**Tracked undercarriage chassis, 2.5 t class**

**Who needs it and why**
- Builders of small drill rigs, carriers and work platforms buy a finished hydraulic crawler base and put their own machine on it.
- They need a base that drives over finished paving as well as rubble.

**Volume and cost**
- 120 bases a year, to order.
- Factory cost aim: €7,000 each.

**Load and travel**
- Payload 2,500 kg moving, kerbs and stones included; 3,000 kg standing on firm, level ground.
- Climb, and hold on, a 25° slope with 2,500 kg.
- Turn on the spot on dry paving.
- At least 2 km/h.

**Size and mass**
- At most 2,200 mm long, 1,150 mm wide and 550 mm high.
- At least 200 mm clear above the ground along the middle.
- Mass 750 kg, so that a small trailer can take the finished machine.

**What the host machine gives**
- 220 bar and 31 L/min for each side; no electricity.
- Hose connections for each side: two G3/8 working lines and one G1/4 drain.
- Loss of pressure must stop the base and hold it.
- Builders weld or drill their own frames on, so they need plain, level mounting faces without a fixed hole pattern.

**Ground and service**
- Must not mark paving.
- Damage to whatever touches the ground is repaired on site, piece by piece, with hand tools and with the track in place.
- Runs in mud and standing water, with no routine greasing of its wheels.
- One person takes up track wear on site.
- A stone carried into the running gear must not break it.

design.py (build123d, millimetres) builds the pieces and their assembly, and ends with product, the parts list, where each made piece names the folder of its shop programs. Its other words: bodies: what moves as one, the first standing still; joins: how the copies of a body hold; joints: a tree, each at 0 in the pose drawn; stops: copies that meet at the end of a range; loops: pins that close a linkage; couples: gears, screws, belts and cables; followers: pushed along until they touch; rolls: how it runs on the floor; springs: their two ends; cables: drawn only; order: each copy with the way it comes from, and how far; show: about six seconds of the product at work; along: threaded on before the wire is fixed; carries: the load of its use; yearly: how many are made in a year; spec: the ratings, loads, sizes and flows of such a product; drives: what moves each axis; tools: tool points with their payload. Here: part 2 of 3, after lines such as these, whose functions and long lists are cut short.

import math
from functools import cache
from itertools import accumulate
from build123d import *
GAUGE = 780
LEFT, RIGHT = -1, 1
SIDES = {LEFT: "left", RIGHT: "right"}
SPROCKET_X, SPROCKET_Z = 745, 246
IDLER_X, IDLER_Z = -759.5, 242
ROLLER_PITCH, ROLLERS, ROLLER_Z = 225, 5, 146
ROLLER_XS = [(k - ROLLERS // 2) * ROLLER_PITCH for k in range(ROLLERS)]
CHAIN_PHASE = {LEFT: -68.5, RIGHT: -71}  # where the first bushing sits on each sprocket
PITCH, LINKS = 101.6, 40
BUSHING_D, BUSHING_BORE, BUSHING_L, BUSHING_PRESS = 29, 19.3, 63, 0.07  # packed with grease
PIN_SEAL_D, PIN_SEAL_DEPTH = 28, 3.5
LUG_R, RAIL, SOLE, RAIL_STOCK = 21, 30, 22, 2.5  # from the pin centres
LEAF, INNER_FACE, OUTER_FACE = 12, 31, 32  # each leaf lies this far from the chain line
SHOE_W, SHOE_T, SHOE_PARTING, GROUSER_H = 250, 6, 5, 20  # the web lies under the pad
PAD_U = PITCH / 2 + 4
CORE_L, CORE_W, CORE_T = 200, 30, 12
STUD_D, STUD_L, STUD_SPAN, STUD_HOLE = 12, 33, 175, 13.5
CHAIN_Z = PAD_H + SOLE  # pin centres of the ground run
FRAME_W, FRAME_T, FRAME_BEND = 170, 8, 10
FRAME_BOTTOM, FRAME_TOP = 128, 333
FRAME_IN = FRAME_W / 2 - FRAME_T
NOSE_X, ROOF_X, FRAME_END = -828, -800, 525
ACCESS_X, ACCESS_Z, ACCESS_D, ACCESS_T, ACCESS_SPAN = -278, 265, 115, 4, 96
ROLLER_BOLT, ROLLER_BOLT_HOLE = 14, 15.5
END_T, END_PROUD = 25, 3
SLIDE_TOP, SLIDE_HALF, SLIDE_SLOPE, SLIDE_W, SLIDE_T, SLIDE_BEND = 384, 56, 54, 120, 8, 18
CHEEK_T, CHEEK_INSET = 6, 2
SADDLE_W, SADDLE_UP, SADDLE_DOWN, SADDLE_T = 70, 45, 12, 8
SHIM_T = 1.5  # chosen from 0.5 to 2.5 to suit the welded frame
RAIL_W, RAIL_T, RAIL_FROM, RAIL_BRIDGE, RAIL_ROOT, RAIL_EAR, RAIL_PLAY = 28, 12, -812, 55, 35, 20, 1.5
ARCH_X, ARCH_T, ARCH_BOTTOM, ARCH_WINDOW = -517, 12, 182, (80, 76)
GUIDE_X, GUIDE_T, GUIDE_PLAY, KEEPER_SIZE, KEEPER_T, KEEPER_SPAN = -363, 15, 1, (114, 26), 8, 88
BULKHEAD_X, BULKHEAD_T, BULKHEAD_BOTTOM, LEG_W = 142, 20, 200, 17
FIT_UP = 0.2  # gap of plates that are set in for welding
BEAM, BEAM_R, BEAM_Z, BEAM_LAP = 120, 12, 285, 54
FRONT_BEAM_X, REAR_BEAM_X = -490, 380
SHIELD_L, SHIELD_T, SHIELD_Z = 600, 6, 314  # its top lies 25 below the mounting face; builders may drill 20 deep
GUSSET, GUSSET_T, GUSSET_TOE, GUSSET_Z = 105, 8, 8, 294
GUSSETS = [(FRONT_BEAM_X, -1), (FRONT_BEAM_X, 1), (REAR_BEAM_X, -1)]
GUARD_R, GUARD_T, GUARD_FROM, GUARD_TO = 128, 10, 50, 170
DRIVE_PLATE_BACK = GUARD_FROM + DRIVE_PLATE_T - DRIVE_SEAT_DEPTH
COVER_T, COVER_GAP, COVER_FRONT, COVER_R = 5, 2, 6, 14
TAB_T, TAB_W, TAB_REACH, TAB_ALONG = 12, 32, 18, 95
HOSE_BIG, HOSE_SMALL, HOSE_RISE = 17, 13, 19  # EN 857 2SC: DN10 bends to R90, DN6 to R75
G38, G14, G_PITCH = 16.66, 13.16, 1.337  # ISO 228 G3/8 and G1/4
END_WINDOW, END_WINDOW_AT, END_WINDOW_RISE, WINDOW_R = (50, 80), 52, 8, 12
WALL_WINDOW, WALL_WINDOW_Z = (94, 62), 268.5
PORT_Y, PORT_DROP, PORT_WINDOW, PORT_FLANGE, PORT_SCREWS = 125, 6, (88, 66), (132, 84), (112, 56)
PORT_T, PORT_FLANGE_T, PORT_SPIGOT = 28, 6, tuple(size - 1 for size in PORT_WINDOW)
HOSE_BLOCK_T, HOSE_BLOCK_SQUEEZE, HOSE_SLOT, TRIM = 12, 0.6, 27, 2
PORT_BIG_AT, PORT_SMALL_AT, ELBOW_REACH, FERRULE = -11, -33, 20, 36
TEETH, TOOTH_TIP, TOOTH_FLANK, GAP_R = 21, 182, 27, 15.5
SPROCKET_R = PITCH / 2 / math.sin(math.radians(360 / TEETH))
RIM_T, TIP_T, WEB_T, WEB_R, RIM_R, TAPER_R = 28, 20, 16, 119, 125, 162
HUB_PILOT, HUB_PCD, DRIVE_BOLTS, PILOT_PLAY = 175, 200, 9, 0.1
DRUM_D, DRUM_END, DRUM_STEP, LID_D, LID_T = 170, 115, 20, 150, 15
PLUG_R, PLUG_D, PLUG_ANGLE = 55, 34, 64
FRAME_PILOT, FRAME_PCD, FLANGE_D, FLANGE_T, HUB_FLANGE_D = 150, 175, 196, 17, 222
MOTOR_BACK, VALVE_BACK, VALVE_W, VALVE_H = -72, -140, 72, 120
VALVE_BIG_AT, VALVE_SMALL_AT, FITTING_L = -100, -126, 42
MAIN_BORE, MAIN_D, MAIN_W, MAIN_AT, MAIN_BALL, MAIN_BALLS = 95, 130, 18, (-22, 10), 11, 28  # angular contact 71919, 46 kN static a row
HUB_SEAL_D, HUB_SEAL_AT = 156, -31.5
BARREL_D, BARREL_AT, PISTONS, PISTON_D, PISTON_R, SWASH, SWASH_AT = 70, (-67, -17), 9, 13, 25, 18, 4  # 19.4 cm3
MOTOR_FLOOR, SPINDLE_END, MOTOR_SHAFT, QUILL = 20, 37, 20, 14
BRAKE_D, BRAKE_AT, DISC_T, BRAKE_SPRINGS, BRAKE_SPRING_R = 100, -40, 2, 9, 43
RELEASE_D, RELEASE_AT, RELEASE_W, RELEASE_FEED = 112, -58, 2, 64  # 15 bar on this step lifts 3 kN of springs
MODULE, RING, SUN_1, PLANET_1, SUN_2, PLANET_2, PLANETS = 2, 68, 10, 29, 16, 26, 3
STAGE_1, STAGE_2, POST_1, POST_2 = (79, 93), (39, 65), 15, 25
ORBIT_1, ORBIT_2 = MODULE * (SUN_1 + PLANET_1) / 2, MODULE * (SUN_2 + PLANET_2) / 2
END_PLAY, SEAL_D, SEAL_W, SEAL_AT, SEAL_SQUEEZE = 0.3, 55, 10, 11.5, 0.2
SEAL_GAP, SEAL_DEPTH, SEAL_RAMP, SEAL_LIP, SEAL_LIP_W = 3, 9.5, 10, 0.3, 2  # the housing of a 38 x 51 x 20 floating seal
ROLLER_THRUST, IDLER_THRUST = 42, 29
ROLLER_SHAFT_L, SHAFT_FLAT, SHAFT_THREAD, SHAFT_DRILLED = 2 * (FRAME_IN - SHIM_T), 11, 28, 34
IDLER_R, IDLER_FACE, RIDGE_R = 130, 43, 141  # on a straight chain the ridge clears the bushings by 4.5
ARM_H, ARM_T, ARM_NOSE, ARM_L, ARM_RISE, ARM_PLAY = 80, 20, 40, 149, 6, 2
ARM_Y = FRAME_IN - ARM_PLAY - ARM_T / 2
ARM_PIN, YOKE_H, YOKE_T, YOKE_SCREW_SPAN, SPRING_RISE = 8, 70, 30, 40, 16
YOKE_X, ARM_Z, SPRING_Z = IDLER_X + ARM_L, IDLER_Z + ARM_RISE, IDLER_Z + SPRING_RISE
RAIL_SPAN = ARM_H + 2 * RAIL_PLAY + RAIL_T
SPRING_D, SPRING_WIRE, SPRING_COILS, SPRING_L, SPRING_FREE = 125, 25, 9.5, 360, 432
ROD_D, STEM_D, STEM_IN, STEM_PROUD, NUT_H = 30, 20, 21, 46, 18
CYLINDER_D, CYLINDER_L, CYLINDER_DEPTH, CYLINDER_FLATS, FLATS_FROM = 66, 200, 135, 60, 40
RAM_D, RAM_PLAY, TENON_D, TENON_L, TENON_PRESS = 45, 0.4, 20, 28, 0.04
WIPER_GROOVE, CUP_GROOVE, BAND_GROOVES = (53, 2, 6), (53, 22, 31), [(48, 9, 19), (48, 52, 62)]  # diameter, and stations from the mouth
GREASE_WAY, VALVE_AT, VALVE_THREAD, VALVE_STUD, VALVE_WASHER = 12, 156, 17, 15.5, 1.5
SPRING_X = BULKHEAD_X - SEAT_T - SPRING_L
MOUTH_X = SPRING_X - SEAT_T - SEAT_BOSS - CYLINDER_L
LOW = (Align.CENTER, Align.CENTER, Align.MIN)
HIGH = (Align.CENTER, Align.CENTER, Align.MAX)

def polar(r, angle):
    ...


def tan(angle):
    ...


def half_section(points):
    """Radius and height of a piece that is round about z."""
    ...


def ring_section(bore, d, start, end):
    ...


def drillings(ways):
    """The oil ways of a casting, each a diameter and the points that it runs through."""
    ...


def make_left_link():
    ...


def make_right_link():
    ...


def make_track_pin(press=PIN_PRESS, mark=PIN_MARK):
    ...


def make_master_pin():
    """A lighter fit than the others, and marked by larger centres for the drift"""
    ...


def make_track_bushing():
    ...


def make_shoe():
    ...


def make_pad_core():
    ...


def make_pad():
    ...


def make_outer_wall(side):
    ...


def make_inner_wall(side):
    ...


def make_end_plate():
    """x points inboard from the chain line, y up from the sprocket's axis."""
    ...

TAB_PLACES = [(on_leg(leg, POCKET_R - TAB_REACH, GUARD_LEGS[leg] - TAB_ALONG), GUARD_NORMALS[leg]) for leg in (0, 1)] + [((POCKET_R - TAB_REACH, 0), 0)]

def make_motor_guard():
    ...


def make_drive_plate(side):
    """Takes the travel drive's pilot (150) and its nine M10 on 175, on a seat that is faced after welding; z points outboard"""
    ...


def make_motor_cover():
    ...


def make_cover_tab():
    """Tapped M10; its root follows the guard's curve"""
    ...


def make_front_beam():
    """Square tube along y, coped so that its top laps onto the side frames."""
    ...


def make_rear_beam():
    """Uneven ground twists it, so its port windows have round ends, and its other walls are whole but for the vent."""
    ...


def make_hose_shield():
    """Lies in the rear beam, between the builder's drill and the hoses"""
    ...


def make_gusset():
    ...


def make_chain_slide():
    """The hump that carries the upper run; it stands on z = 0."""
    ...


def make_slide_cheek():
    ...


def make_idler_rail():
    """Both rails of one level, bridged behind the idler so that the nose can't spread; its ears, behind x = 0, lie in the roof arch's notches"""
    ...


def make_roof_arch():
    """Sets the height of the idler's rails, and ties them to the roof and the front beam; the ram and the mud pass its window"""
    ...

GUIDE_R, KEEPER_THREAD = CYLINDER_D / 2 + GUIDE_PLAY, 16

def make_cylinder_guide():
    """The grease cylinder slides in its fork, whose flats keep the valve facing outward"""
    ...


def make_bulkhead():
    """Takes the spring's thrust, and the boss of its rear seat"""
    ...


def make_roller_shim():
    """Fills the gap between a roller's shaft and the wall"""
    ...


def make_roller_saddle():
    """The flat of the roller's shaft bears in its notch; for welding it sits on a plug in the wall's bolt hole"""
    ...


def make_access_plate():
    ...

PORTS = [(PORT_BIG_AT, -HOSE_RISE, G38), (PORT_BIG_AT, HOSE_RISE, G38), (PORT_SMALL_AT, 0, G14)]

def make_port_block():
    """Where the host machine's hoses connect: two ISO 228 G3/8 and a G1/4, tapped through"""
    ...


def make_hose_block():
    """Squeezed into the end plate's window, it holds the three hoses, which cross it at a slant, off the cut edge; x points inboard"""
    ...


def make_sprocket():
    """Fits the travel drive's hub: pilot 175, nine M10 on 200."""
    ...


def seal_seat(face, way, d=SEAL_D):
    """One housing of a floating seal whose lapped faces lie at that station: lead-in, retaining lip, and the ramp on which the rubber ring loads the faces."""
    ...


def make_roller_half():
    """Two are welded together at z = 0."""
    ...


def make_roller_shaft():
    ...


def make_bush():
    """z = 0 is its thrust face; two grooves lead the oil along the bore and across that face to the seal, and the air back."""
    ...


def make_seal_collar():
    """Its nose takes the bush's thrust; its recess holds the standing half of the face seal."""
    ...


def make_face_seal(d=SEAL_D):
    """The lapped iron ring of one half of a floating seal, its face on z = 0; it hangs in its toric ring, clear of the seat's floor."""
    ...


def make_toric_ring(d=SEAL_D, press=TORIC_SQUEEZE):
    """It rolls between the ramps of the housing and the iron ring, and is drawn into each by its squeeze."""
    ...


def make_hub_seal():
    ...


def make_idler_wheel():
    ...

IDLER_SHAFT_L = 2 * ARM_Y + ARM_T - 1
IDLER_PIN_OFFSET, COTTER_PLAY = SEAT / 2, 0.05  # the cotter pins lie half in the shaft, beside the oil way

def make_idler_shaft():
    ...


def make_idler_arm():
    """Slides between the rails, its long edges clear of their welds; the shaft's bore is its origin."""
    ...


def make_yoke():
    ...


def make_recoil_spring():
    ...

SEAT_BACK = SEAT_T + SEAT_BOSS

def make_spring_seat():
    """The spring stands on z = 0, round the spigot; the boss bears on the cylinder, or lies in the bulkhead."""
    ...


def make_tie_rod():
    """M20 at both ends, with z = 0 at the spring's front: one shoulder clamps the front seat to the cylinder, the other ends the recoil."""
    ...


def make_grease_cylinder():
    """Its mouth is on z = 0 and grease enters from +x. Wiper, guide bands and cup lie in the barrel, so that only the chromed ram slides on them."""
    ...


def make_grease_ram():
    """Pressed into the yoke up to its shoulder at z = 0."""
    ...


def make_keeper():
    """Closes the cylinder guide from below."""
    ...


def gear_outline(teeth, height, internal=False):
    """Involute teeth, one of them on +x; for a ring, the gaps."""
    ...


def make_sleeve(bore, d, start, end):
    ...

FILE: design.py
def make_drive_spindle():
    """Motor case, frame flange and carrier of the last planets."""
    face, nose, shoulder, step = -GUARD_FROM, FLANGE_T - GUARD_FROM, MAIN_BORE / 2 + 6, RELEASE_AT + RELEASE_W / 2
    seat = seal_seat(HUB_SEAL_AT, -1, HUB_SEAL_D)
    with BuildPart() as spindle:
        revolve(half_section([(BRAKE_D / 2, step), (RELEASE_D / 2, step), (RELEASE_D / 2, MOTOR_BACK), (FRAME_PILOT / 2 - 1, MOTOR_BACK), (FRAME_PILOT / 2, MOTOR_BACK + 1), (FRAME_PILOT / 2, face), (FLANGE_D / 2, face), (FLANGE_D / 2, nose),
                              *seat, (shoulder + 12, seat[-1][1]), (shoulder, nose + 5), (shoulder, MAIN_AT[0]), (MAIN_BORE / 2, MAIN_AT[0]),
                              (MAIN_BORE / 2, SPINDLE_END), (17.5, SPINDLE_END), (17.5, MOTOR_FLOOR + 12), (21, MOTOR_FLOOR + 12), (21, MOTOR_FLOOR),
                              (BARREL_D / 2 + 4, MOTOR_FLOOR), (BARREL_D / 2 + 4, BRAKE_AT), (BRAKE_D / 2, BRAKE_AT)]), Axis.Z)
        with Locations((0, 0, SPINDLE_END)), PolarLocations(ORBIT_2, PLANETS):
            Cylinder(POST_2 / 2, STAGE_2[1] + 0.3 - SPINDLE_END, align=LOW)
        for height in (SPINDLE_END, STAGE_2[1] + 0.3):
            with Locations((0, 0, height)), PolarLocations(ORBIT_2, PLANETS):
                Cylinder(POST_2 / 2 + 7, STAGE_2[0] - 0.3 - SPINDLE_END, align=LOW)
        with PolarLocations(FRAME_PCD / 2, DRIVE_BOLTS, 180):
            Hole(5)
        add(drillings([(4, (RELEASE_FEED, 0, MOTOR_BACK), (RELEASE_FEED, 0, RELEASE_AT)), (1.8, (RELEASE_FEED, 0, RELEASE_AT), (RELEASE_D / 2, 0, RELEASE_AT))]), mode=Mode.SUBTRACT)
    return spindle.part


VALVE_PORTS = [(VALVE_BIG_AT, -HOSE_RISE, G38), (VALVE_BIG_AT, HOSE_RISE, G38), (VALVE_SMALL_AT, 0, G14)]
SPOOL_D, SPOOL_L, SPOOL_NECK, SPOOL_SPRING, PORT_DEPTH = 16, 96, (5, 25), 18, 14
GALLERY, RETURN_Y, DRAIN_X, FEED_X = 8, 36, -16, 26
CHECK_SEAT, CHECK_BALL, CHECK_END = 15, 10, 44
CHECK_X = CHECK_SEAT + math.sqrt(CHECK_BALL**2 - GALLERY**2) / 2


def make_valve_block():
    """Its three ports face forward. Oil from a working port reaches the motor through that side's check valve, and pushes the spool over,
    which first feeds the brake and then opens the other side's return. The case drains by a way of its own."""
    level, floor, lid = VALVE_BIG_AT, PORT_DEPTH - VALVE_W / 2, MOTOR_BACK - 5
    ways = [(6, (floor, 0, VALVE_SMALL_AT), (DRAIN_X, 0, VALVE_SMALL_AT)), (7, (DRAIN_X, 0, VALVE_SMALL_AT), (DRAIN_X, 0, level + 10)), (6, (DRAIN_X, 0, level + 10), (-BRAKE_SPRING_R, 0, MOTOR_BACK + 2)),  # case drain
            (4, (0, 0, level), (FEED_X, 0, level)), (5, (FEED_X, 0, level), (FEED_X, 0, lid)), (3, (FEED_X, 0, lid), (RELEASE_FEED, 0, lid)), (4, (RELEASE_FEED, 0, lid), (RELEASE_FEED, 0, MOTOR_BACK)),  # brake feed
            (0.6, (BARREL_D / 2, 0, lid), (BARREL_D / 2, 0, MOTOR_BACK))]  # the bleed that lets the brake close
    for way in (-1, 1):
        y = way * HOSE_RISE
        ways += [(GALLERY, (floor, y, level), (CHECK_SEAT, y, level)), (7, (CHECK_X + 3, y, level), (math.sqrt(PISTON_R**2 - y**2), y, MOTOR_BACK)), (GALLERY, (0, way * RETURN_Y, level), (0, way * PISTON_R, MOTOR_BACK))]
    with BuildPart() as block:
        revolve(ring_section(0, FRAME_PILOT - 4, MOTOR_BACK - 10, MOTOR_BACK), Axis.Z)
        with BuildSketch(Plane.XY.offset(VALVE_BACK)):
            RectangleRounded(VALVE_W, VALVE_H, 14)
        extrude(amount=MOTOR_BACK - VALVE_BACK)
        with BuildSketch(Plane.XZ):  # the spool's end caps
            with Locations((0, level)):
                RegularPolygon(14, 6)
        extrude(amount=VALVE_H / 2 + 12, both=True)
        with BuildSketch(Plane.YZ):  # the check valves' caps
            with Locations((-HOSE_RISE, level), (HOSE_RISE, level)):
                RegularPolygon(13, 6)
        extrude(amount=CHECK_END + 6)
        with Locations((0, 0, VALVE_BACK)), GridLocations(VALVE_W - 26, VALVE_H - 26, 2, 2):
            Cylinder(8, 8, align=HIGH)
        with Locations((0, 0, MOTOR_BACK)):
            Hole(16, 9)
            with Locations(polar(BRAKE_SPRING_R, 180 / BRAKE_SPRINGS)):  # keeps the brake piston from turning
                Cylinder(2.5, 14, align=LOW)
        with Locations((0, 0, level)):
            Cylinder(SPOOL_D / 2, SPOOL_L + 2 * SPOOL_SPRING, rotation=(90, 0, 0), mode=Mode.SUBTRACT)
            with GridLocations(0, 2 * HOSE_RISE, 1, 2):
                Cylinder(SPOOL_D / 2 + 4, GALLERY + 1, rotation=(90, 0, 0), mode=Mode.SUBTRACT)
                with Locations(((CHECK_SEAT + CHECK_END) / 2, 0)):
                    Cylinder(CHECK_BALL / 2 + 2, CHECK_END - CHECK_SEAT, rotation=(0, 90, 0), mode=Mode.SUBTRACT)
        for at, y, d in VALVE_PORTS:
            with Locations(Plane((-VALVE_W / 2, y, at), z_dir=(-1, 0, 0))):
                Hole(d / 2, PORT_DEPTH)
        add(drillings(ways), mode=Mode.SUBTRACT)
    return block.part


def make_spool():
    """Centred by a spring at each end; each end is piloted from the neck beside it."""
    with BuildPart() as spool:
        Cylinder(SPOOL_D / 2, SPOOL_L)
        for way in (-1, 1):
            revolve(ring_section(9, SPOOL_D, *(way * z for z in SPOOL_NECK)), Axis.Z, mode=Mode.SUBTRACT)
            pilot = (0, 0, way * HOSE_RISE)
            add(drillings([(3, (0, 0, way * SPOOL_L / 2), pilot), (1, pilot, (SPOOL_D / 2, 0, pilot[2]))]), mode=Mode.SUBTRACT)
    return spool.part


def make_check_ball():
    with BuildPart() as ball:
        Sphere(CHECK_BALL / 2)
    return ball.part


def make_valve_plate():
    with BuildPart() as plate:
        with BuildSketch(Plane.XY.offset(MOTOR_BACK)):
            Circle(BARREL_D / 2 - 2)
            Circle(16, mode=Mode.SUBTRACT)
            for start in (30, 210):
                SlotArc(CenterArc((0, 0), PISTON_R, start, 120, mode=Mode.PRIVATE), 7, mode=Mode.SUBTRACT)
        extrude(amount=BARREL_AT[0] - MOTOR_BACK)
    return plate.part


def make_swash_plate():
    with BuildPart() as plate:
        revolve(ring_section(MOTOR_SHAFT + 4, BARREL_D + 8, BARREL_AT[1], MOTOR_FLOOR), Axis.Z)
        split(bisect_by=Plane.XY.rotated((0, SWASH, 0)).moved(Pos(0, 0, SWASH_AT)), keep=Keep.TOP)
    return plate.part


def make_motor_shaft():
    """With the first sun cut on its end."""
    with BuildPart() as shaft:
        revolve(half_section([(0, MOTOR_BACK - 8.7), (5.97, MOTOR_BACK - 8.7), (5.97, MOTOR_BACK + 3.3), (MOTOR_SHAFT / 2 - 0.03, MOTOR_BACK + 3.3), (MOTOR_SHAFT / 2 - 0.03, STAGE_2[0] - 0.3),
                              (QUILL / 2, STAGE_2[0] - 0.3), (QUILL / 2, STAGE_1[0]), (0, STAGE_1[0])]), Axis.Z)
        extrude(gear_outline(SUN_1, STAGE_1[0]), STAGE_1[1] - STAGE_1[0], dir=(0, 0, 1))
        with Locations((0, 0, STAGE_1[1])):
            Cylinder(5, DRUM_END - 2 - LID_T - 0.3 - STAGE_1[1], align=LOW)
    return shaft.part


def make_cylinder_barrel():
    with BuildPart() as barrel:
        revolve(ring_section(MOTOR_SHAFT - 0.06, BARREL_D, BARREL_AT[0] + 0.05, BARREL_AT[1]), Axis.Z)
        with Locations((0, 0, BARREL_AT[1])), PolarLocations(PISTON_R, PISTONS):
            CounterBoreHole(3.5, PISTON_D / 2, BARREL_AT[1] - BARREL_AT[0] - 5)
    return barrel.part


def make_motor_piston():
    """The centre of its ball end is the origin; the ball bears on the swash plate without a slipper"""
    r = PISTON_D / 2 - 0.02
    with BuildPart() as piston:
        revolve(half_section([(0, 0), (r, 0), (r, -44), (3.5, -44), (3.5, -8), (0, -8)]), Axis.Z)
        Sphere(r)
    return piston.part


BRAKE_FACE = BRAKE_AT - 4 * DISC_T
BRAKE_SEALS = [(d - 4, d, at - 1.5, at + 1.5) for d, at in ((RELEASE_D, RELEASE_AT - 5), (BRAKE_D, RELEASE_AT + 6.5))]


def make_brake_piston():
    """Oil between its two seals lifts it off the discs."""
    with BuildPart() as piston:
        revolve(ring_section(BARREL_D + 2, BRAKE_D, MOTOR_BACK + 5, BRAKE_FACE + 0.05), Axis.Z)
        revolve(ring_section(BRAKE_D, RELEASE_D, MOTOR_BACK + 5, RELEASE_AT - RELEASE_W / 2), Axis.Z)
        for groove in BRAKE_SEALS:
            revolve(ring_section(*groove), Axis.Z, mode=Mode.SUBTRACT)
        with Locations((0, 0, MOTOR_BACK)), PolarLocations(BRAKE_SPRING_R, BRAKE_SPRINGS):
            Cylinder(4.5, 18, align=LOW, mode=Mode.SUBTRACT)
        with Locations((*polar(BRAKE_SPRING_R, 180 / BRAKE_SPRINGS), MOTOR_BACK)):
            Cylinder(2.55, 18, align=LOW, mode=Mode.SUBTRACT)
    return piston.part


BALL_TRACK = (MAIN_BORE + MAIN_D) / 4


def make_main_ring(bore, d):
    with BuildPart() as ring:
        revolve(ring_section(bore, d, 0, MAIN_W), Axis.Z)
        with Locations((0, 0, MAIN_W / 2)):
            Torus(BALL_TRACK, MAIN_BALL / 2 + 0.05, mode=Mode.SUBTRACT)
    return ring.part


def make_main_balls():
    with BuildPart() as balls:
        revolve(ring_section(2 * BALL_TRACK - 1.5, 2 * BALL_TRACK + 1.5, 2, MAIN_W - 2), Axis.Z)
        with Locations((0, 0, MAIN_W / 2)), PolarLocations(BALL_TRACK, MAIN_BALLS):
            Sphere(MAIN_BALL / 2, rotation=(0, 90, 0))
    return balls.part


LID_AT = DRUM_END - 2 - LID_T
HUB_FLANGE_AT = (-WEB_T / 2 - 16, -WEB_T / 2)


def make_drive_drum():
    """The turning hub, with the ring gear cut in its wall."""
    back, tips, seat = HUB_SEAL_AT + SEAL_GAP / 2, MODULE * RING / 2 - 3, seal_seat(HUB_SEAL_AT, 1, HUB_SEAL_D)[::-1]
    with BuildPart() as drum:
        revolve(half_section([(HUB_SEAL_D / 2 + 12, back), (HUB_SEAL_D / 2 + 12, HUB_FLANGE_AT[0]), (HUB_FLANGE_D / 2, HUB_FLANGE_AT[0]), (HUB_FLANGE_D / 2, HUB_FLANGE_AT[1]),
                              (HUB_PILOT / 2, HUB_FLANGE_AT[1]), (HUB_PILOT / 2, DRUM_STEP - 2), (DRUM_D / 2, DRUM_STEP), (DRUM_D / 2, DRUM_END, 3), (LID_D / 2, DRUM_END), (LID_D / 2, DRUM_END - 3),
                              (LID_D / 2 + 2, DRUM_END - 3), (LID_D / 2 + 2, DRUM_END - 5),
                              (LID_D / 2, DRUM_END - 5), (LID_D / 2, LID_AT), (tips, LID_AT), (tips, SPINDLE_END), (tips + 6, SPINDLE_END), (tips + 6, MAIN_AT[1] + MAIN_W), (MAIN_D / 2, MAIN_AT[1] + MAIN_W),
                              (MAIN_D / 2, MAIN_AT[1]), (MAIN_D / 2 - 3, MAIN_AT[1]), (MAIN_D / 2 - 3, MAIN_AT[0] + MAIN_W), (MAIN_D / 2, MAIN_AT[0] + MAIN_W), (MAIN_D / 2, seat[0][1]), *seat]), Axis.Z)
        extrude(gear_outline(RING, SPINDLE_END, internal=True), LID_AT - SPINDLE_END, dir=(0, 0, 1), mode=Mode.SUBTRACT)
        with PolarLocations(HUB_PCD / 2, DRIVE_BOLTS):
            Hole(5)
    return drum.part


def make_drum_lid():
    top = LID_AT + LID_T
    with BuildPart() as lid:
        revolve(half_section([(0, LID_AT), (LID_D / 2, LID_AT), (LID_D / 2, top - 3), (LID_D / 2 - 3, top - 3), (LID_D / 2 - 3, top), (10, top), (10, top - 1), (9, top - 1), (9, top), (2.5, top), (0, top - 2.5)]), Axis.Z)
        with Locations((0, 0, top)), PolarLocations(PLUG_R, 2, PLUG_ANGLE):
            CounterBoreHole(G38 / 2, PLUG_D / 2 - 1, 4)
    return lid.part


def make_planet(teeth, post, stage):
    with BuildPart() as planet:
        extrude(gear_outline(teeth, stage[0]), stage[1] - stage[0], dir=(0, 0, 1))
        Hole(post / 2 + 3)
    return planet.part


def make_planet_carrier():
    """Carries the first planets; its hub is the second sun."""
    plate = STAGE_1[0] - 0.3
    with BuildPart() as carrier:
        extrude(gear_outline(SUN_2, STAGE_2[0]), plate - STAGE_2[0], dir=(0, 0, 1))
        with Locations((0, 0, plate)):
            Cylinder(ORBIT_1 + 14, 9, align=HIGH)
            with PolarLocations(ORBIT_1, PLANETS):
                Cylinder(POST_1 / 2, STAGE_1[1] + 0.3 - plate, align=LOW)
        with Locations((0, 0, STAGE_1[1] + 0.3)), PolarLocations(ORBIT_1, PLANETS):
            Cylinder(POST_1 / 2 + 6, LID_AT - STAGE_1[1] - 0.55, align=LOW)
        Hole(QUILL / 2 + 0.05)
    return carrier.part


# ---------------------------------------------------------------- standard parts

HEX = {8: (13, 5.3), 10: (16, 6.4), 12: (18, 7.5), 14: (21, 8.8), 20: (30, 12.5)}  # across flats, head height
WASHER = {8: (8.4, 16, 1.6), 10: (10.5, 20, 2), 12: (13, 24, 2.5), 14: (15, 28, 2.5)}  # ISO 7089


def hexagon(flats, height=0):
    with BuildSketch(Plane.XY.offset(height)) as sketch:
        RegularPolygon(flats / 2, 6, major_radius=False)
    return sketch.sketch


def make_hex_bolt(d, length):
    flats, head = HEX[d]
    with BuildPart() as bolt:
        extrude(hexagon(flats), head)
        Cone(flats / 2 + head / tan(30), flats / 2 - 0.2, head, align=LOW, mode=Mode.INTERSECT)
        Cylinder(d / 2, length, align=HIGH)
    return bolt.part


def make_cap_screw(d, length):
    head, key = {8: (13, 6), 10: (16, 8)}[d]
    with BuildPart() as screw:
        revolve(half_section([(0, -length), (d / 2, -length), (d / 2, 0), (head / 2, 0), (head / 2, d - 1), (head / 2 - 1, d), (0, d)]), Axis.Z)
        extrude(hexagon(key, d), -0.55 * d, mode=Mode.SUBTRACT)
    return screw.part


def make_washer(d):
    return make_sleeve(*WASHER[d][:2], 0, WASHER[d][2])


def make_dome_nut():
    with BuildPart() as nut:
        extrude(hexagon(HEX[STUD_D][0]), 9.6)
        revolve(half_section([(0, 0), (8.55, 0), (8.55, 24, 8.5), (0, 24)]), Axis.Z)
        Cylinder(STUD_D / 2, 14.4, align=LOW, mode=Mode.SUBTRACT)
    return nut.part


def make_rod_nut(locking):
    with BuildPart() as nut:
        extrude(hexagon(HEX[STEM_D][0]), NUT_H)
        if locking:
            with Locations((0, 0, NUT_H)):
                Cone(14.1, 12, 6, align=LOW)
        Hole(STEM_D / 2)
    return nut.part


def make_plug(d, length, head=0, head_h=0):
    """A socket plug or set screw; its thread points to -z."""
    with BuildPart() as plug:
        Cylinder(d / 2, length, align=HIGH)
        if head:
            Cylinder(head / 2, head_h, align=LOW)
        extrude(hexagon(round(d / 2), head_h), -4, mode=Mode.SUBTRACT)
    return plug.part


def make_ram_seal():
    """A U-cup, its lips toward the grease, with the back-up ring in its heel; drawn as fitted."""
    (d, heel, lips), r, press = CUP_GROOVE, RAM_D / 2, SEAL_SQUEEZE
    with BuildPart() as cup:
        revolve(half_section([(r, heel), (d / 2, heel), (d / 2, heel + 3), (d / 2 + press, lips - 1), (d / 2 - 1, lips - 1), ((r + d / 2) / 2, heel + 4), (r + 1, lips - 1), (r - press, lips - 1), (r, heel + 3)]), Axis.Z)
    return cup.part


def make_ram_wiper():
    (d, front, back), r = WIPER_GROOVE, RAM_D / 2
    with BuildPart() as wiper:
        revolve(half_section([(r - SEAL_SQUEEZE, -1), (r + 0.8, -1), (r + 1.8, front), (d / 2, front), (d / 2, back), (r + 0.4, back), (r + 0.4, front)]), Axis.Z)
    return wiper.part


def make_guide_band():
    with BuildPart() as band:
        revolve(ring_section(RAM_D + 0.06, *BAND_GROOVES[0]), Axis.Z)
        Box(RAM_D, 2, CYLINDER_L, align=(Align.MIN, Align.CENTER, Align.MIN), mode=Mode.SUBTRACT)
    return band.part


def make_pin_seal():
    """Its back is on z = 0 and its lip on the bushing's end. Drawn as fitted; free, it is 5.5 high."""
    r, rim, lip = BUSHING_BORE / 2, (PIN_SEAL_D + SEAL_SQUEEZE) / 2, OUTER_FACE + PIN_SEAL_DEPTH - BUSHING_L / 2 + SEAL_SQUEEZE
    with BuildPart() as seal:
        revolve(half_section([(r, 0), (rim, 0), (rim, PIN_SEAL_DEPTH - 1), (rim - 1, lip), (rim - 2, lip), (r, 1)]), Axis.Z)
    return seal.part


def make_spring_pin():
    """Drawn as fitted; free, it is 8.5 across."""
    with BuildPart() as pin:
        revolve(ring_section(5, ARM_PIN + 2 * COTTER_PLAY, -27.5, 27.5), Axis.Z)
        Box(ARM_PIN, 0.8, ARM_H, align=(Align.MIN, Align.CENTER, Align.CENTER), mode=Mode.SUBTRACT)
    return pin.part


def make_edge_trim():
    """Lines the hose window of the inner wall; z = 0 is the wall's middle."""
    grown = lambda by: (WALL_WINDOW[0] + 2 * by, WALL_WINDOW[1] + 2 * by, WINDOW_R + by)
    with BuildPart() as trim:
        with BuildSketch():
            RectangleRounded(*grown(TRIM))
            RectangleRounded(*grown(-TRIM), mode=Mode.SUBTRACT)
        extrude(amount=FRAME_T / 2 + TRIM, both=True)
        with BuildSketch():
            RectangleRounded(*grown(2 * TRIM))
            RectangleRounded(*grown(0), mode=Mode.SUBTRACT)
        extrude(amount=FRAME_T / 2, both=True, mode=Mode.SUBTRACT)
    return trim.part


def make_grease_valve():
    """M14 x 1.5 check valve with a DIN 71412 nipple."""
    with BuildPart() as valve:
        revolve(half_section([(0, -VALVE_STUD), (7, -VALVE_STUD), (7, 34), (2.4, 35), (2.4, 39), (3.25, 41), (2.5, 44), (0, 44)]), Axis.Z)
        extrude(hexagon(19), 26)
        Hole(1.5)
    return valve.part


FITTING_THREAD = 12  # ISO 1179 studs and DIN 908 plugs


def make_hose_end(thread, hose):
    with BuildPart() as end:
        extrude(hexagon(hose + 5), 14)
        revolve(half_section([(0, -FITTING_THREAD), (thread / 2, -FITTING_THREAD), (thread / 2, 16), (hose / 2 + 2, 16), (hose / 2 + 2, FITTING_L), (0, FITTING_L)]), Axis.Z)
        Hole(hose / 2 - 3.5)
    return end.part


def make_hose_elbow(thread, hose, reach=ELBOW_REACH):
    with BuildPart() as elbow:
        extrude(hexagon(hose + 5), 8)
        revolve(ring_section(0, thread, -FITTING_THREAD, reach + hose / 2 + 3), Axis.Z)
        with BuildSketch(Plane.YZ):
            with Locations((0, reach)):
                Circle(thread / 2 - 1)
        extrude(amount=FERRULE)
        with BuildSketch(Plane.YZ.offset(FERRULE)):
            with Locations((0, reach)):
                Circle(hose / 2 + 2)
        extrude(amount=-22)
        revolve(ring_section(0, hose - 7, -FITTING_THREAD, reach), Axis.Z, mode=Mode.SUBTRACT)
        with BuildSketch(Plane.YZ):
            with Locations((0, reach)):
                Circle(hose / 2 - 3.6)
        extrude(amount=FERRULE, mode=Mode.SUBTRACT)
    return elbow.part


# ---------------------------------------------------------------- how the chain lies

IDLER_PIN_R = math.hypot(IDLER_R + RAIL, PITCH / 2)
RIDE = 0.05  # film between the rails and what they run on


def chain_path(sag, start, idler_x):
    """The line of the pin centres, from the first bushing over the sprocket, the slide and the idler, and back under the rollers."""
    arc = lambda x, z, r, a, b: [(x + dx, z + dz) for dx, dz in (polar(r, a + (b - a) * k / 240) for k in range(241))]
    span = lambda a, b: [(a[0] + (b[0] - a[0]) * t, a[1] + (b[1] - a[1]) * t - sag * math.sin(math.pi * t) ** 2) for t in (k / 40 for k in range(41))]
    rest, crest, last = SLIDE_HALF + PITCH / 2, SLIDE_TOP + RAIL + RIDE, ROLLER_XS[-1] + PITCH
    rear, front = arc(SPROCKET_X, SPROCKET_Z, SPROCKET_R, start, 90), arc(idler_x, IDLER_Z, IDLER_PIN_R + RIDE, 90, 267)
    return [*rear, *span(rear[-1], (rest, crest))[1:], *span((-rest, crest), front[0])[:-1], *front, (-last, CHAIN_Z - RIDE), (last, CHAIN_Z - RIDE), *arc(SPROCKET_X, SPROCKET_Z, SPROCKET_R, -88, start + 30)]


def step_off(path):
    """Pins one pitch apart along a path."""
    pins, k = [path[0]], 0
    while len(pins) <= LINKS:
        while k < len(path) - 2 and math.dist(pins[-1], path[k + 1]) < PITCH:
            k += 1
        a, along = complex(*path[k]), complex(*path[k + 1]) - complex(*path[k])
        along /= abs(along)
        off = (complex(*pins[-1]) - a) / along
        pin = a + along * (off.real + math.sqrt(PITCH**2 - off.imag**2))
        pins.append((pin.real, pin.imag))
    return pins


@cache
def chain(start, idler_x=IDLER_X):
    """Place and heading of each link; the upper run sags until the loop closes."""
    low, high = 0, 50
    for _ in range(24):
        sag = (low + high) / 2
        pins = step_off(chain_path(sag, start, idler_x))
        low, high = (sag, high) if math.degrees(math.atan2(pins[-1][1] - SPROCKET_Z, pins[-1][0] - SPROCKET_X)) > start else (low, sag)
    pins[-1] = pins[0]
    return [(*a, math.degrees(math.atan2(b[1] - a[1], b[0] - a[0]))) for a, b in zip(pins, pins[1:])]


def bends(links):
    """The angle at each pin."""
    return [(links[k][2] - links[k - 1][2] + 180) % 360 - 180 for k in range(LINKS)]


# ---------------------------------------------------------------- places

UPRIGHT = Rot(90, 0, 0)  # a plate's x and y become x and z; its thickness points to -y
FLIP = Rot(180, 0, 0)


def at(side, x, outboard, z):
    return Pos(x, side * (GAUGE / 2 + outboard), z)


def facing(way):
    """Turns z to point along y, one way or the other."""
    return Rot(-90 * way, 0, 0)


def plate_at(side, x, outboard, thickness, z):
    """An upright plate that reaches outboard from that station."""
    return at(side, x, outboard + thickness * (side == RIGHT), z) * UPRIGHT


def across(side, x, z, way=1):
    """z along the machine (to the rear, or forward), x outboard."""
    return Plane((x, side * GAUGE / 2, z), x_dir=(0, side, 0), z_dir=(way, 0, 0)).location


def drive_at(side, angle=0):
    return at(side, SPROCKET_X, 0, SPROCKET_Z) * facing(side) * Rot(0, 0, angle)


def gear_angles(side):
    """Drum, carrier and motor shaft as their teeth mesh, and the planets of both stages as (orbit, spin)."""
    drum = -side * (CHAIN_PHASE[side] + 6 * 360 / TEETH)
    spin = lambda orbit, planet: orbit + RING * (drum - orbit) / planet
    sun = lambda orbit, planet, teeth: orbit + (180 - planet * (spin(orbit, planet) - orbit - 180)) / teeth
    carrier = sun(0, PLANET_2, SUN_2)
    stage = lambda first, planet: [(first + 360 * k / PLANETS, spin(first + 360 * k / PLANETS, planet)) for k in range(PLANETS)]
    return drum, carrier, sun(carrier, PLANET_1, SUN_1), stage(carrier, PLANET_1), stage(0, PLANET_2)


GEARS = {side: gear_angles(side) for side in SIDES}
DRUMS, CARRIERS, ROTORS = ([drive_at(side, GEARS[side][k]) for side in SIDES] for k in range(3))
DRIVES = [drive_at(side) for side in SIDES]
FIRST_PLANETS, LAST_PLANETS = ([drive_at(side) * Pos(*polar(r, orbit)) * Rot(0, 0, spin) for side in SIDES for orbit, spin in GEARS[side][k]] for k, r in ((3, ORBIT_1), (4, ORBIT_2)))
PISTON_SPOTS = [(side, polar(PISTON_R, GEARS[side][2] + 360 * k / PISTONS)) for side in SIDES for k in range(PISTONS)]
PISTON_PLACES = [drive_at(side) * Pos(x, y, SWASH_AT - x * tan(SWASH) - PISTON_D / 2 / polar(1, SWASH)[0]) for side, (x, y) in PISTON_SPOTS]
LINK_PLACES = [at(side, x, 0, z) * Rot(0, -heading, 0) for side in SIDES for x, z, heading in chain(CHAIN_PHASE[side])]
SHOE_PLACES = [place * Pos(PAD_U, 0, -SOLE) * FLIP for place in LINK_PLACES]
STUD_PLACES = [place * Pos(0, way * STUD_SPAN / 2, 0) * FLIP for place in SHOE_PLACES for way in (-1, 1)]
PIN_PLACES = [place * Pos(PITCH, 0, 0) * facing(side) for side, places in zip(SIDES, (LINK_PLACES[:LINKS], LINK_PLACES[LINKS:])) for place in places]
MASTER, FIRST_LAID = 2, 5  # the link whose pin is driven in last, and the one that is hooked into the top of the sprocket first
ROLLER_PLACES = [at(side, x, 0, ROLLER_Z) for side in SIDES for x in ROLLER_XS]
IDLER_PLACES = [at(side, IDLER_X, 0, IDLER_Z) for side in SIDES]
ROLLER_ENDS = [place * facing(way) for place in ROLLER_PLACES for way in (-1, 1)]
BEARING_ENDS = [end * Pos(0, 0, ROLLER_THRUST) for end in ROLLER_ENDS] + [place * facing(way) * Pos(0, 0, IDLER_THRUST) for place in IDLER_PLACES for way in (-1, 1)]
ARM_PLACES = [place * Pos(0, way * ARM_Y, 0) * UPRIGHT for place in IDLER_PLACES for way in (-1, 1)]
RAMS, CYLINDERS, SPRINGS = ([across(side, x, SPRING_Z) for side in SIDES] for x in (YOKE_X + YOKE_T, MOUTH_X, SPRING_X))
KEEPERS = [at(side, GUIDE_X + GUIDE_T / 2, 0, SPRING_Z - GUIDE_R) * Rot(0, 0, 90) * FLIP for side in SIDES]
SPOOLS = [place * Pos(0, 0, VALVE_BIG_AT) * UPRIGHT for place in DRIVES]
CHECKS = [place * Pos(CHECK_X, way * HOSE_RISE, VALVE_BIG_AT) * Rot(0, 90, 0) for place in DRIVES for way in (-1, 1)]
ACCESS_PLACES = [at(side, ACCESS_X, FRAME_W / 2, ACCESS_Z) * facing(side) for side in SIDES]
ACCESS_SCREWS = [place * Pos(way * ACCESS_SPAN / 2, 0, ACCESS_T) for place in ACCESS_PLACES for way in (-1, 1)]
COVER_SCREWS = [at(side, SPROCKET_X + x, -GUARD_TO, SPROCKET_Z + z) * facing(-side) for side in SIDES for (x, z), _ in TAB_PLACES]
PORT_BLOCKS = [Plane((REAR_BEAM_X - BEAM / 2 - PORT_FLANGE_T, side * PORT_Y, BEAM_Z - PORT_DROP), x_dir=(0, side, 0), z_dir=(1, 0, 0)).location for side in SIDES]
PORT_BOLTS = [place * Pos(a * PORT_SCREWS[0] / 2, b * PORT_SCREWS[1] / 2, 0) * FLIP for place in PORT_BLOCKS for a in (-1, 1) for b in (-1, 1)]
SQUARE = Plane.YZ.location  # a plate across the frame, its thickness to the rear

if __name__ == "__main__":
    end_plate, guard, cover, tab, guide, shim = make_end_plate(), make_motor_guard(), make_motor_cover(), make_cover_tab(), make_cylinder_guide(), make_roller_shim()
    gusset, slide, cheek, rail, bulkhead = make_gusset(), make_chain_slide(), make_slide_cheek(), make_idler_rail(), make_bulkhead()
    saddle, access, port_block, sprocket = make_roller_saddle(), make_access_plate(), make_port_block(), make_sprocket()
    roller_half, roller_shaft, bush, collar, seal = make_roller_half(), make_roller_shaft(), make_bush(), make_seal_collar(), make_face_seal()
    idler, idler_shaft, arm, yoke, spring = make_idler_wheel(), make_idler_shaft(), make_idler_arm(), make_yoke(), make_recoil_spring()
    spring_seat, tie_rod, cylinder, ram, keeper = make_spring_seat(), make_tie_rod(), make_grease_cylinder(), make_grease_ram(), make_keeper()
    cup, wiper, band, pin_seal, toric = make_ram_seal(), make_ram_wiper(), make_guide_band(), make_pin_seal(), make_toric_ring()
    left_link, right_link, pin, master_pin, bushing = make_left_link(), make_right_link(), make_track_pin(), make_master_pin(), make_track_bushing()
    shoe, pad, core, stud, dome_nut = make_shoe(), make_pad(), make_pad_core(), make_sleeve(0, STUD_D, -STUD_L, 0), make_dome_nut()
    washer = {d: make_washer(d) for d in WASHER}
    bolt_8, bolt_10, bolt_14 = make_hex_bolt(8, 16), make_hex_bolt(10, 20), make_hex_bolt(ROLLER_BOLT, 30)
    arch, hose_block, edge_trim, valve_washer = make_roof_arch(), make_hose_block(), make_edge_trim(), make_sleeve(14.2, 18, 0, VALVE_WASHER)
    screw_20, screw_30, screw_35, screw_45 = make_cap_screw(8, 20), make_cap_screw(10, 30), make_cap_screw(10, 35), make_cap_screw(10, 45)
    oil_plug, cotter, rod_nut, lock_nut, grease_valve = make_plug(8, 8), make_spring_pin(), make_rod_nut(False), make_rod_nut(True), make_grease_valve()
    big_end, small_end = make_hose_end(G38, HOSE_BIG), make_hose_end(G14, HOSE_SMALL)
    big_elbow, small_elbow = make_hose_elbow(G38, HOSE_BIG), make_hose_elbow(G14, HOSE_SMALL)
    big_plug, small_plug = make_plug(G38, FITTING_THREAD, 22, 3), make_plug(G14, FITTING_THREAD, 18, 3)
    spindle, valve_block, spool, valve_plate, swash_plate = make_drive_spindle(), make_valve_block(), make_spool(), make_valve_plate(), make_swash_plate()
    spool_spring, check_ball, check_spring = make_sleeve(11, 15, SPOOL_L / 2, SPOOL_L / 2 + SPOOL_SPRING), make_check_ball(), make_sleeve(GALLERY, CHECK_BALL, CHECK_X - CHECK_SEAT, CHECK_END - CHECK_X)
    large_brake_seal, small_brake_seal = (make_sleeve(*groove) for groove in BRAKE_SEALS)
    motor_shaft, barrel, piston, brake_piston = make_motor_shaft(), make_cylinder_barrel(), make_motor_piston(), make_brake_piston()
    brake_plate, brake_disc, brake_spring = make_sleeve(BARREL_D + 2, BRAKE_D, 0.05, DISC_T), make_sleeve(BARREL_D, BRAKE_D - 3, 0.05, DISC_T), make_sleeve(5, 8.5, 0, 18)
    front_bearing, rear_bearing = make_sleeve(MOTOR_SHAFT, 42, MOTOR_FLOOR, MOTOR_FLOOR + 12), make_sleeve(12, 32, MOTOR_BACK - 9, MOTOR_BACK + 3)
    shaft_seal, ring_nut = make_sleeve(MOTOR_SHAFT, 35, MOTOR_FLOOR + 12, SPINDLE_END), make_sleeve(MAIN_BORE, MAIN_BORE + 11, MAIN_AT[1] + MAIN_W, SPINDLE_END - 3)
    inner_ring, outer_ring, balls = make_main_ring(MAIN_BORE, 2 * BALL_TRACK - 5), make_main_ring(2 * BALL_TRACK + 5, MAIN_D), make_main_balls()
    drum, lid, hub_seal, drum_plug = make_drive_drum(), make_drum_lid(), make_hub_seal(), make_plug(G38, 10, PLUG_D - 6, 3.5)
    lid_ring = make_sleeve(LID_D - 5, LID_D + 4, DRUM_END - 5, DRUM_END - 3)
    carrier, first_planet, last_planet = make_planet_carrier(), make_planet(PLANET_1, POST_1, STAGE_1), make_planet(PLANET_2, POST_2, STAGE_2)
    first_needles, last_needles = make_sleeve(POST_1, POST_1 + 5.9, *STAGE_1), make_sleeve(POST_2, POST_2 + 5.9, *STAGE_2)

    assembly = Compound(children=[
        at(LEFT, 0, 0, 0) * make_outer_wall(LEFT),  # Left outer wall-1
        at(LEFT, 0, 0, 0) * make_inner_wall(LEFT),  # Left inner wall-1
        at(RIGHT, 0, 0, 0) * make_outer_wall(RIGHT),  # Right outer wall-1
        at(RIGHT, 0, 0, 0) * make_inner_wall(RIGHT),  # Right inner wall-1
        Pos(FRONT_BEAM_X, 0, BEAM_Z) * make_front_beam(),  # Front beam-1
        Pos(REAR_BEAM_X, 0, BEAM_Z) * make_rear_beam(),  # Rear beam-1
        Pos(REAR_BEAM_X + FIT_UP, 0, SHIELD_Z) * make_hose_shield(),  # Hose shield-1
        *[at(s, x + way * BEAM / 2, -FRAME_W / 2, GUSSET_Z) * Rot(0, 0, {(1, LEFT): 0, (-1, LEFT): 90, (-1, RIGHT): 180, (1, RIGHT): 270}[way, s]) * gusset for s in SIDES for x, way in GUSSETS],  # Gusset
        *[at(s, FRAME_END + END_T * (s == RIGHT), 0, SPROCKET_Z) * Rot(0, 0, 180 * (s == RIGHT)) * SQUARE * end_plate for s in SIDES],  # End plate
        drive_at(LEFT) * Pos(0, 0, -DRIVE_PLATE_BACK) * make_drive_plate(LEFT),  # Left drive plate-1
        drive_at(RIGHT) * Pos(0, 0, -DRIVE_PLATE_BACK) * make_drive_plate(RIGHT),  # Right drive plate-1
        *[plate_at(s, SPROCKET_X, -GUARD_TO, GUARD_TO - GUARD_FROM, SPROCKET_Z) * guard for s in SIDES],  # Motor guard
        *[plate_at(s, SPROCKET_X + x, COVER_T - GUARD_TO, TAB_T, SPROCKET_Z + z) * Rot(0, 0, angle) * tab for s in SIDES for (x, z), angle in TAB_PLACES],  # Cover tab
        *[plate_at(s, SPROCKET_X, -GUARD_TO, COVER_T, SPROCKET_Z) * cover for s in SIDES],  # Motor cover
        *[place * washer[10] for place in COVER_SCREWS],  # Cover washer
        *[place * Pos(0, 0, WASHER[10][2]) * bolt_10 for place in COVER_SCREWS],  # Cover bolt
        *[at(s, 0, 0, FRAME_TOP) * slide for s in SIDES],  # Chain slide
        *[Pos(0, s * GAUGE / 2 + way * (SLIDE_W / 2 - CHEEK_INSET - CHEEK_T / 2) + CHEEK_T / 2, FRAME_TOP) * UPRIGHT * cheek for s in SIDES for way in (-1, 1)],  # Slide cheek
        *[at(s, ARCH_X, 0, ARM_Z + (up * RAIL_SPAN - RAIL_T) / 2) * rail for s in SIDES for up in (1, -1)],  # Idler rail
        *[at(s, BULKHEAD_X, 0, SPRING_Z) * SQUARE * bulkhead for s in SIDES],  # Bulkhead
        *[at(s, ARCH_X, 0, SPRING_Z) * SQUARE * arch for s in SIDES],  # Roof arch
        *[at(s, GUIDE_X, 0, SPRING_Z) * SQUARE * guide for s in SIDES],  # Cylinder guide
        *[place * Pos(0, way * (FRAME_IN - SADDLE_T / 2) + SADDLE_T / 2, 0) * UPRIGHT * saddle for place in ROLLER_PLACES for way in (-1, 1)],  # Roller saddle
        *[place * access for place in ACCESS_PLACES],  # Access plate
        *[place * washer[8] for place in ACCESS_SCREWS],  # Access washer
        *[place * Pos(0, 0, WASHER[8][2]) * bolt_8 for place in ACCESS_SCREWS],  # Access bolt
        *[end * roller_half for end in ROLLER_ENDS],  # Roller half
        *[place * UPRIGHT * roller_shaft for place in ROLLER_PLACES],  # Roller shaft
        *[place * bush for place in BEARING_ENDS],  # Bush
        *[place * collar for place in BEARING_ENDS],  # Seal collar
        *[place * Pos(0, 0, SEAL_AT) * turn * seal for place in BEARING_ENDS for turn in (FLIP, Pos())],  # Face seal
        *[place * Pos(0, 0, SEAL_AT) * turn * toric for place in BEARING_ENDS for turn in (FLIP, Pos())],  # Toric ring
        *[place * facing(LEFT) * Pos(0, 0, ROLLER_SHAFT_L / 2 - SHAFT_DRILLED - 0.5) * oil_plug for place in ROLLER_PLACES],  # Oil plug
        *[place * facing(LEFT) * Pos(0, 0, IDLER_SHAFT_L / 2 - 0.5) * oil_plug for place in IDLER_PLACES],  # Oil plug
        *[place * Pos(0, way * (FRAME_IN - SHIM_T / 2) + SHIM_T / 2, 0) * UPRIGHT * shim for place in ROLLER_PLACES for way in (-1, 1)],  # Roller shim
        *[end * Pos(0, 0, FRAME_W / 2) * washer[ROLLER_BOLT] for end in ROLLER_ENDS],  # Roller washer
        *[end * Pos(0, 0, FRAME_W / 2 + WASHER[ROLLER_BOLT][2]) * bolt_14 for end in ROLLER_ENDS],  # Roller bolt
        *[place * UPRIGHT * idler for place in IDLER_PLACES],  # Idler wheel
        *[place * UPRIGHT * idler_shaft for place in IDLER_PLACES],  # Idler shaft
        *[place * arm for place in ARM_PLACES],  # Idler arm
        *[place * Pos(IDLER_PIN_OFFSET, ARM_RISE, 0) * facing(1) * cotter for place in ARM_PLACES],  # Cotter pin
        *[at(s, YOKE_X, 0, ARM_Z) * SQUARE * yoke for s in SIDES],  # Yoke
        *[place * Pos(ARM_L + YOKE_T, ARM_RISE + way * YOKE_SCREW_SPAN / 2, 0) * SQUARE * screw_45 for place in ARM_PLACES for way in (-1, 1)],  # Yoke screw
        *[place * ram for place in RAMS],  # Grease ram
        *[place * cylinder for place in CYLINDERS],  # Grease cylinder
        *[place * cup for place in CYLINDERS],  # Ram seal
        *[place * wiper for place in CYLINDERS],  # Ram wiper
        *[place * Pos(0, 0, start - BAND_GROOVES[0][1]) * band for place in CYLINDERS for _, start, _ in BAND_GROOVES],  # Guide band
        *[place * Pos(CYLINDER_FLATS / 2, 0, VALVE_AT) * SQUARE * valve_washer for place in CYLINDERS],  # Valve washer
        *[place * Pos(CYLINDER_FLATS / 2 + VALVE_WASHER, 0, VALVE_AT) * SQUARE * grease_valve for place in CYLINDERS],  # Grease valve
        *[place * spring for place in SPRINGS],  # Recoil spring
        *[place * end * spring_seat for place in SPRINGS for end in (Pos(), Pos(0, 0, SPRING_L) * FLIP)],  # Spring seat
        *[place * tie_rod for place in SPRINGS],  # Tie rod
        *[place * Pos(0, 0, SPRING_L + SEAT_BACK) * rod_nut for place in SPRINGS],  # Spring nut
        *[place * Pos(0, 0, SPRING_L + SEAT_BACK + NUT_H) * lock_nut for place in SPRINGS],  # Lock nut
        *[place * keeper for place in KEEPERS],  # Keeper
        *[place * Pos(way * KEEPER_SPAN / 2, 0, KEEPER_T) * screw_20 for place in KEEPERS for way in (-1, 1)],  # Keeper bolt
        *[place * spindle for place in DRIVES],  # Drive spindle
        *[place * valve_block for place in DRIVES],  # Valve block
        *[place * spool for place in SPOOLS],  # Counterbalance spool
        *[place * end * spool_spring for place in SPOOLS for end in (Pos(), FLIP)],  # Spool spring
        *[place * check_ball for place in CHECKS],  # Check ball
        *[place * check_spring for place in CHECKS],  # Check spring
        *[place * valve_plate for place in DRIVES],  # Valve plate
        *[place * swash_plate for place in DRIVES],  # Swash plate
        *[place * front_bearing for place in DRIVES],  # Motor front bearing
        *[place * rear_bearing for place in DRIVES],  # Motor rear bearing
        *[place * shaft_seal for place in DRIVES],  # Motor shaft seal
        *[place * brake_piston for place in DRIVES],  # Brake piston
        *[place * large_brake_seal for place in DRIVES],  # Large brake seal
        *[place * small_brake_seal for place in DRIVES],  # Small brake seal
        *[place * Pos(*polar(BRAKE_SPRING_R, 360 * k / BRAKE_SPRINGS), MOTOR_BACK) * brake_spring for place in DRIVES for k in range(BRAKE_SPRINGS)],  # Brake spring
        *[place * Pos(0, 0, BRAKE_AT - k * DISC_T) * brake_plate for place in DRIVES for k in (1, 3)],  # Brake plate
        *[place * Pos(0, 0, BRAKE_AT - k * DISC_T) * brake_disc for place in ROTORS for k in (2, 4)],  # Brake disc
        *[place * motor_shaft for place in ROTORS],  # Motor shaft
        *[place * barrel for place in ROTORS],  # Cylinder barrel
        *[place * piston for place in PISTON_PLACES],  # Motor piston
        *[place * carrier for place in CARRIERS],  # Planet carrier
        *[place * first_planet for place in FIRST_PLANETS],  # First planet
        *[place * first_needles for place in FIRST_PLANETS],  # First needle cage
        *[place * last_planet for place in LAST_PLANETS],  # Last planet
        *[place * last_needles for place in LAST_PLANETS],  # Last needle cage
        *[place * Pos(0, 0, station) * inner_ring for place in DRIVES for station in MAIN_AT],  # Main bearing inner ring
        *[place * Pos(0, 0, station) * balls for place in DRUMS for station in MAIN_AT],  # Main bearing balls
        *[place * Pos(0, 0, station) * outer_ring for place in DRUMS for station in MAIN_AT],  # Main bearing outer ring
        *[place * ring_nut for place in DRIVES],  # Bearing nut
        *[place * Pos(0, 0, HUB_SEAL_AT) * FLIP * hub_seal for place in DRIVES],  # Spindle face seal
        *[place * Pos(0, 0, HUB_SEAL_AT) * hub_seal for place in DRUMS],  # Drum face seal
        *[place * drum for place in DRUMS],  # Drive drum
        *[place * lid for place in DRUMS],  # Drum lid
        *[place * lid_ring for place in DRUMS],  # Lid ring
        *[place * Pos(*polar(PLUG_R, PLUG_ANGLE + turn), LID_AT + LID_T - 4) * drum_plug for place in DRUMS for turn in (0, 180)],  # Drum plug
        *[place * Pos(*polar(FRAME_PCD / 2, 180 + 360 * k / DRIVE_BOLTS), -DRIVE_PLATE_BACK) * FLIP * screw_35 for place in DRIVES for k in range(DRIVE_BOLTS)],  # Drive screw
        *[place * sprocket for place in DRUMS],  # Sprocket
        *[place * Pos(*polar(HUB_PCD / 2, 360 * k / DRIVE_BOLTS), WEB_T / 2) * screw_30 for place in DRUMS for k in range(DRIVE_BOLTS)],  # Sprocket screw
        *[place * Pos(-VALVE_W / 2, y, station) * Rot(0, -90, 0) * big_end for place in DRIVES for station, y, _ in VALVE_PORTS[:2]],  # Working hose end
        *[place * Pos(-VALVE_W / 2, y, station) * Rot(0, -90, 0) * small_end for place in DRIVES for station, y, _ in VALVE_PORTS[2:]],  # Small hose end
        *[place * port_block for place in PORT_BLOCKS],  # Port block
        *[place * Pos(x, y, PORT_T) * big_elbow for place in PORT_BLOCKS for x, y, _ in PORTS[:2]],  # Working hose elbow
        *[place * Pos(x, y, PORT_T) * small_elbow for place in PORT_BLOCKS for x, y, _ in PORTS[2:]],  # Small hose elbow
        *[place * Pos(x, y, 0) * FLIP * big_plug for place in PORT_BLOCKS for x, y, _ in PORTS[:2]],  # Working port plug
        *[place * Pos(x, y, 0) * FLIP * small_plug for place in PORT_BLOCKS for x, y, _ in PORTS[2:]],  # Small port plug
        *[place * washer[8] for place in PORT_BOLTS],  # Port washer
        *[place * Pos(0, 0, WASHER[8][2]) * bolt_8 for place in PORT_BOLTS],  # Port bolt
        *[at(s, FRAME_END + (END_T + s * HOSE_BLOCK_T) / 2, -END_WINDOW_AT, SPROCKET_Z + END_WINDOW_RISE) * Rot(0, 0, 180 * (s == RIGHT)) * SQUARE * hose_block for s in SIDES],  # Hose block
        *[at(s, REAR_BEAM_X, (FRAME_T - FRAME_W) / 2, WALL_WINDOW_Z) * UPRIGHT * edge_trim for s in SIDES],  # Edge trim
        *[place * left_link for place in LINK_PLACES],  # Left link
        *[place * right_link for place in LINK_PLACES],  # Right link
        *[place * UPRIGHT * bushing for place in LINK_PLACES],  # Track bushing
        *[place * pin for k, place in enumerate(PIN_PLACES) if k % LINKS != MASTER],  # Track pin
        *[place * master_pin for place in PIN_PLACES[MASTER::LINKS]],  # Master pin
        *[place * Pos(PITCH, way * (OUTER_FACE + PIN_SEAL_DEPTH), 0) * facing(-way) * pin_seal for place in LINK_PLACES for way in (-1, 1)],  # Pin seal
        *[place * shoe for place in SHOE_PLACES],  # Shoe
        *[place * pad for place in SHOE_PLACES],  # Pad
        *[place * Pos(0, 0, SHOE_T) * core for place in SHOE_PLACES],  # Pad core
        *[place * Pos(0, 0, STUD_L - SHOE_T - CORE_T) * stud for place in STUD_PLACES],  # Pad stud
        *[place * washer[STUD_D] for place in STUD_PLACES],  # Pad washer
        *[place * Pos(0, 0, WASHER[STUD_D][2]) * dome_nut for place in STUD_PLACES],  # Dome nut
    ])

# ---------------------------------------------------------------- the product

GREY, BLACK, RED = "#4f5561 paint", "#1b1b1d paint", "#b5402c paint"
S235, S355, C45, ALLOY = "mild steel S235", "structural steel S355", "steel C45", "alloy steel 42CrMo4"
MADE = {
    "Left outer wall": (S355, GREY), "Left inner wall": (S355, GREY), "Right outer wall": (S355, GREY), "Right inner wall": (S355, GREY), "Roof arch": (S355, GREY),
    "Front beam": (S355, GREY), "Rear beam": (S355, GREY), "Hose shield": (S235, GREY), "Gusset": (S355, GREY),
    "End plate": (S355, GREY), "Left drive plate": (S355, GREY), "Right drive plate": (S355, GREY), "Motor guard": (S235, GREY), "Cover tab": (S355, GREY), "Motor cover": (S235, GREY),
    "Chain slide": (S355, GREY), "Slide cheek": (S235, GREY), "Idler rail": (S355, GREY), "Bulkhead": (S355, GREY), "Roller saddle": (S235, GREY),
    "Access plate": (S235, GREY), "Port block": (S355, GREY), "Hose block": ("rubber NBR", "black rubber"), "Sprocket": (ALLOY, BLACK),
    "Roller half": (C45, BLACK), "Roller shaft": (C45, "steel"), "Bush": ("phosphor bronze", "bronze"), "Seal collar": (C45, "blackened steel"),
    "Idler wheel": (ALLOY, BLACK), "Idler shaft": (ALLOY, "steel"), "Idler arm": (S355, BLACK), "Yoke": (S355, BLACK), "Recoil spring": ("spring steel", BLACK),
    "Spring seat": (S355, BLACK), "Grease cylinder": (C45, BLACK), "Grease ram": (C45, "chrome"), "Keeper": (S235, "zinc steel"),
    "Tie rod": (C45, "zinc steel"), "Cylinder guide": (S355, GREY), "Roller shim": (S235, "zinc steel"),
    "Left link": (ALLOY, BLACK), "Right link": (ALLOY, BLACK), "Track bushing": ("case-hardening steel 16MnCr5", "blackened steel"),
    "Track pin": (ALLOY, "blackened steel"), "Master pin": (ALLOY, "blackened steel"), "Shoe": ("bolt steel 23MnB4", BLACK), "Pad": ("rubber NR", "#606064 rubber"), "Pad core": (S235, "steel"),
}
# Bolts and screws are of class 10.9; they, the pad studs and the dome nuts are set with thread locker.
STANDARD = {
    "Cover washer": "ISO7089 M10", "Cover bolt": "ISO4017 M10x20", "Access washer": "ISO7089 M8", "Access bolt": "ISO4017 M8x16", "Roller washer": "ISO7089 M14", "Roller bolt": "ISO4017 M14x30",
    "Yoke screw": "ISO4762 M10x45", "Spring nut": "ISO4032 M20", "Lock nut": "ISO7040 M20", "Keeper bolt": "ISO4762 M8x20",
    "Drive screw": "ISO4762 M10x35", "Sprocket screw": "ISO4762 M10x30", "Port washer": "ISO7089 M8", "Port bolt": "ISO4017 M8x16",
}
TRAVEL_DRIVE = "single-speed hydraulic travel motor 19.4 cm3 220 bar with planetary gearbox 40:1 and parking brake"
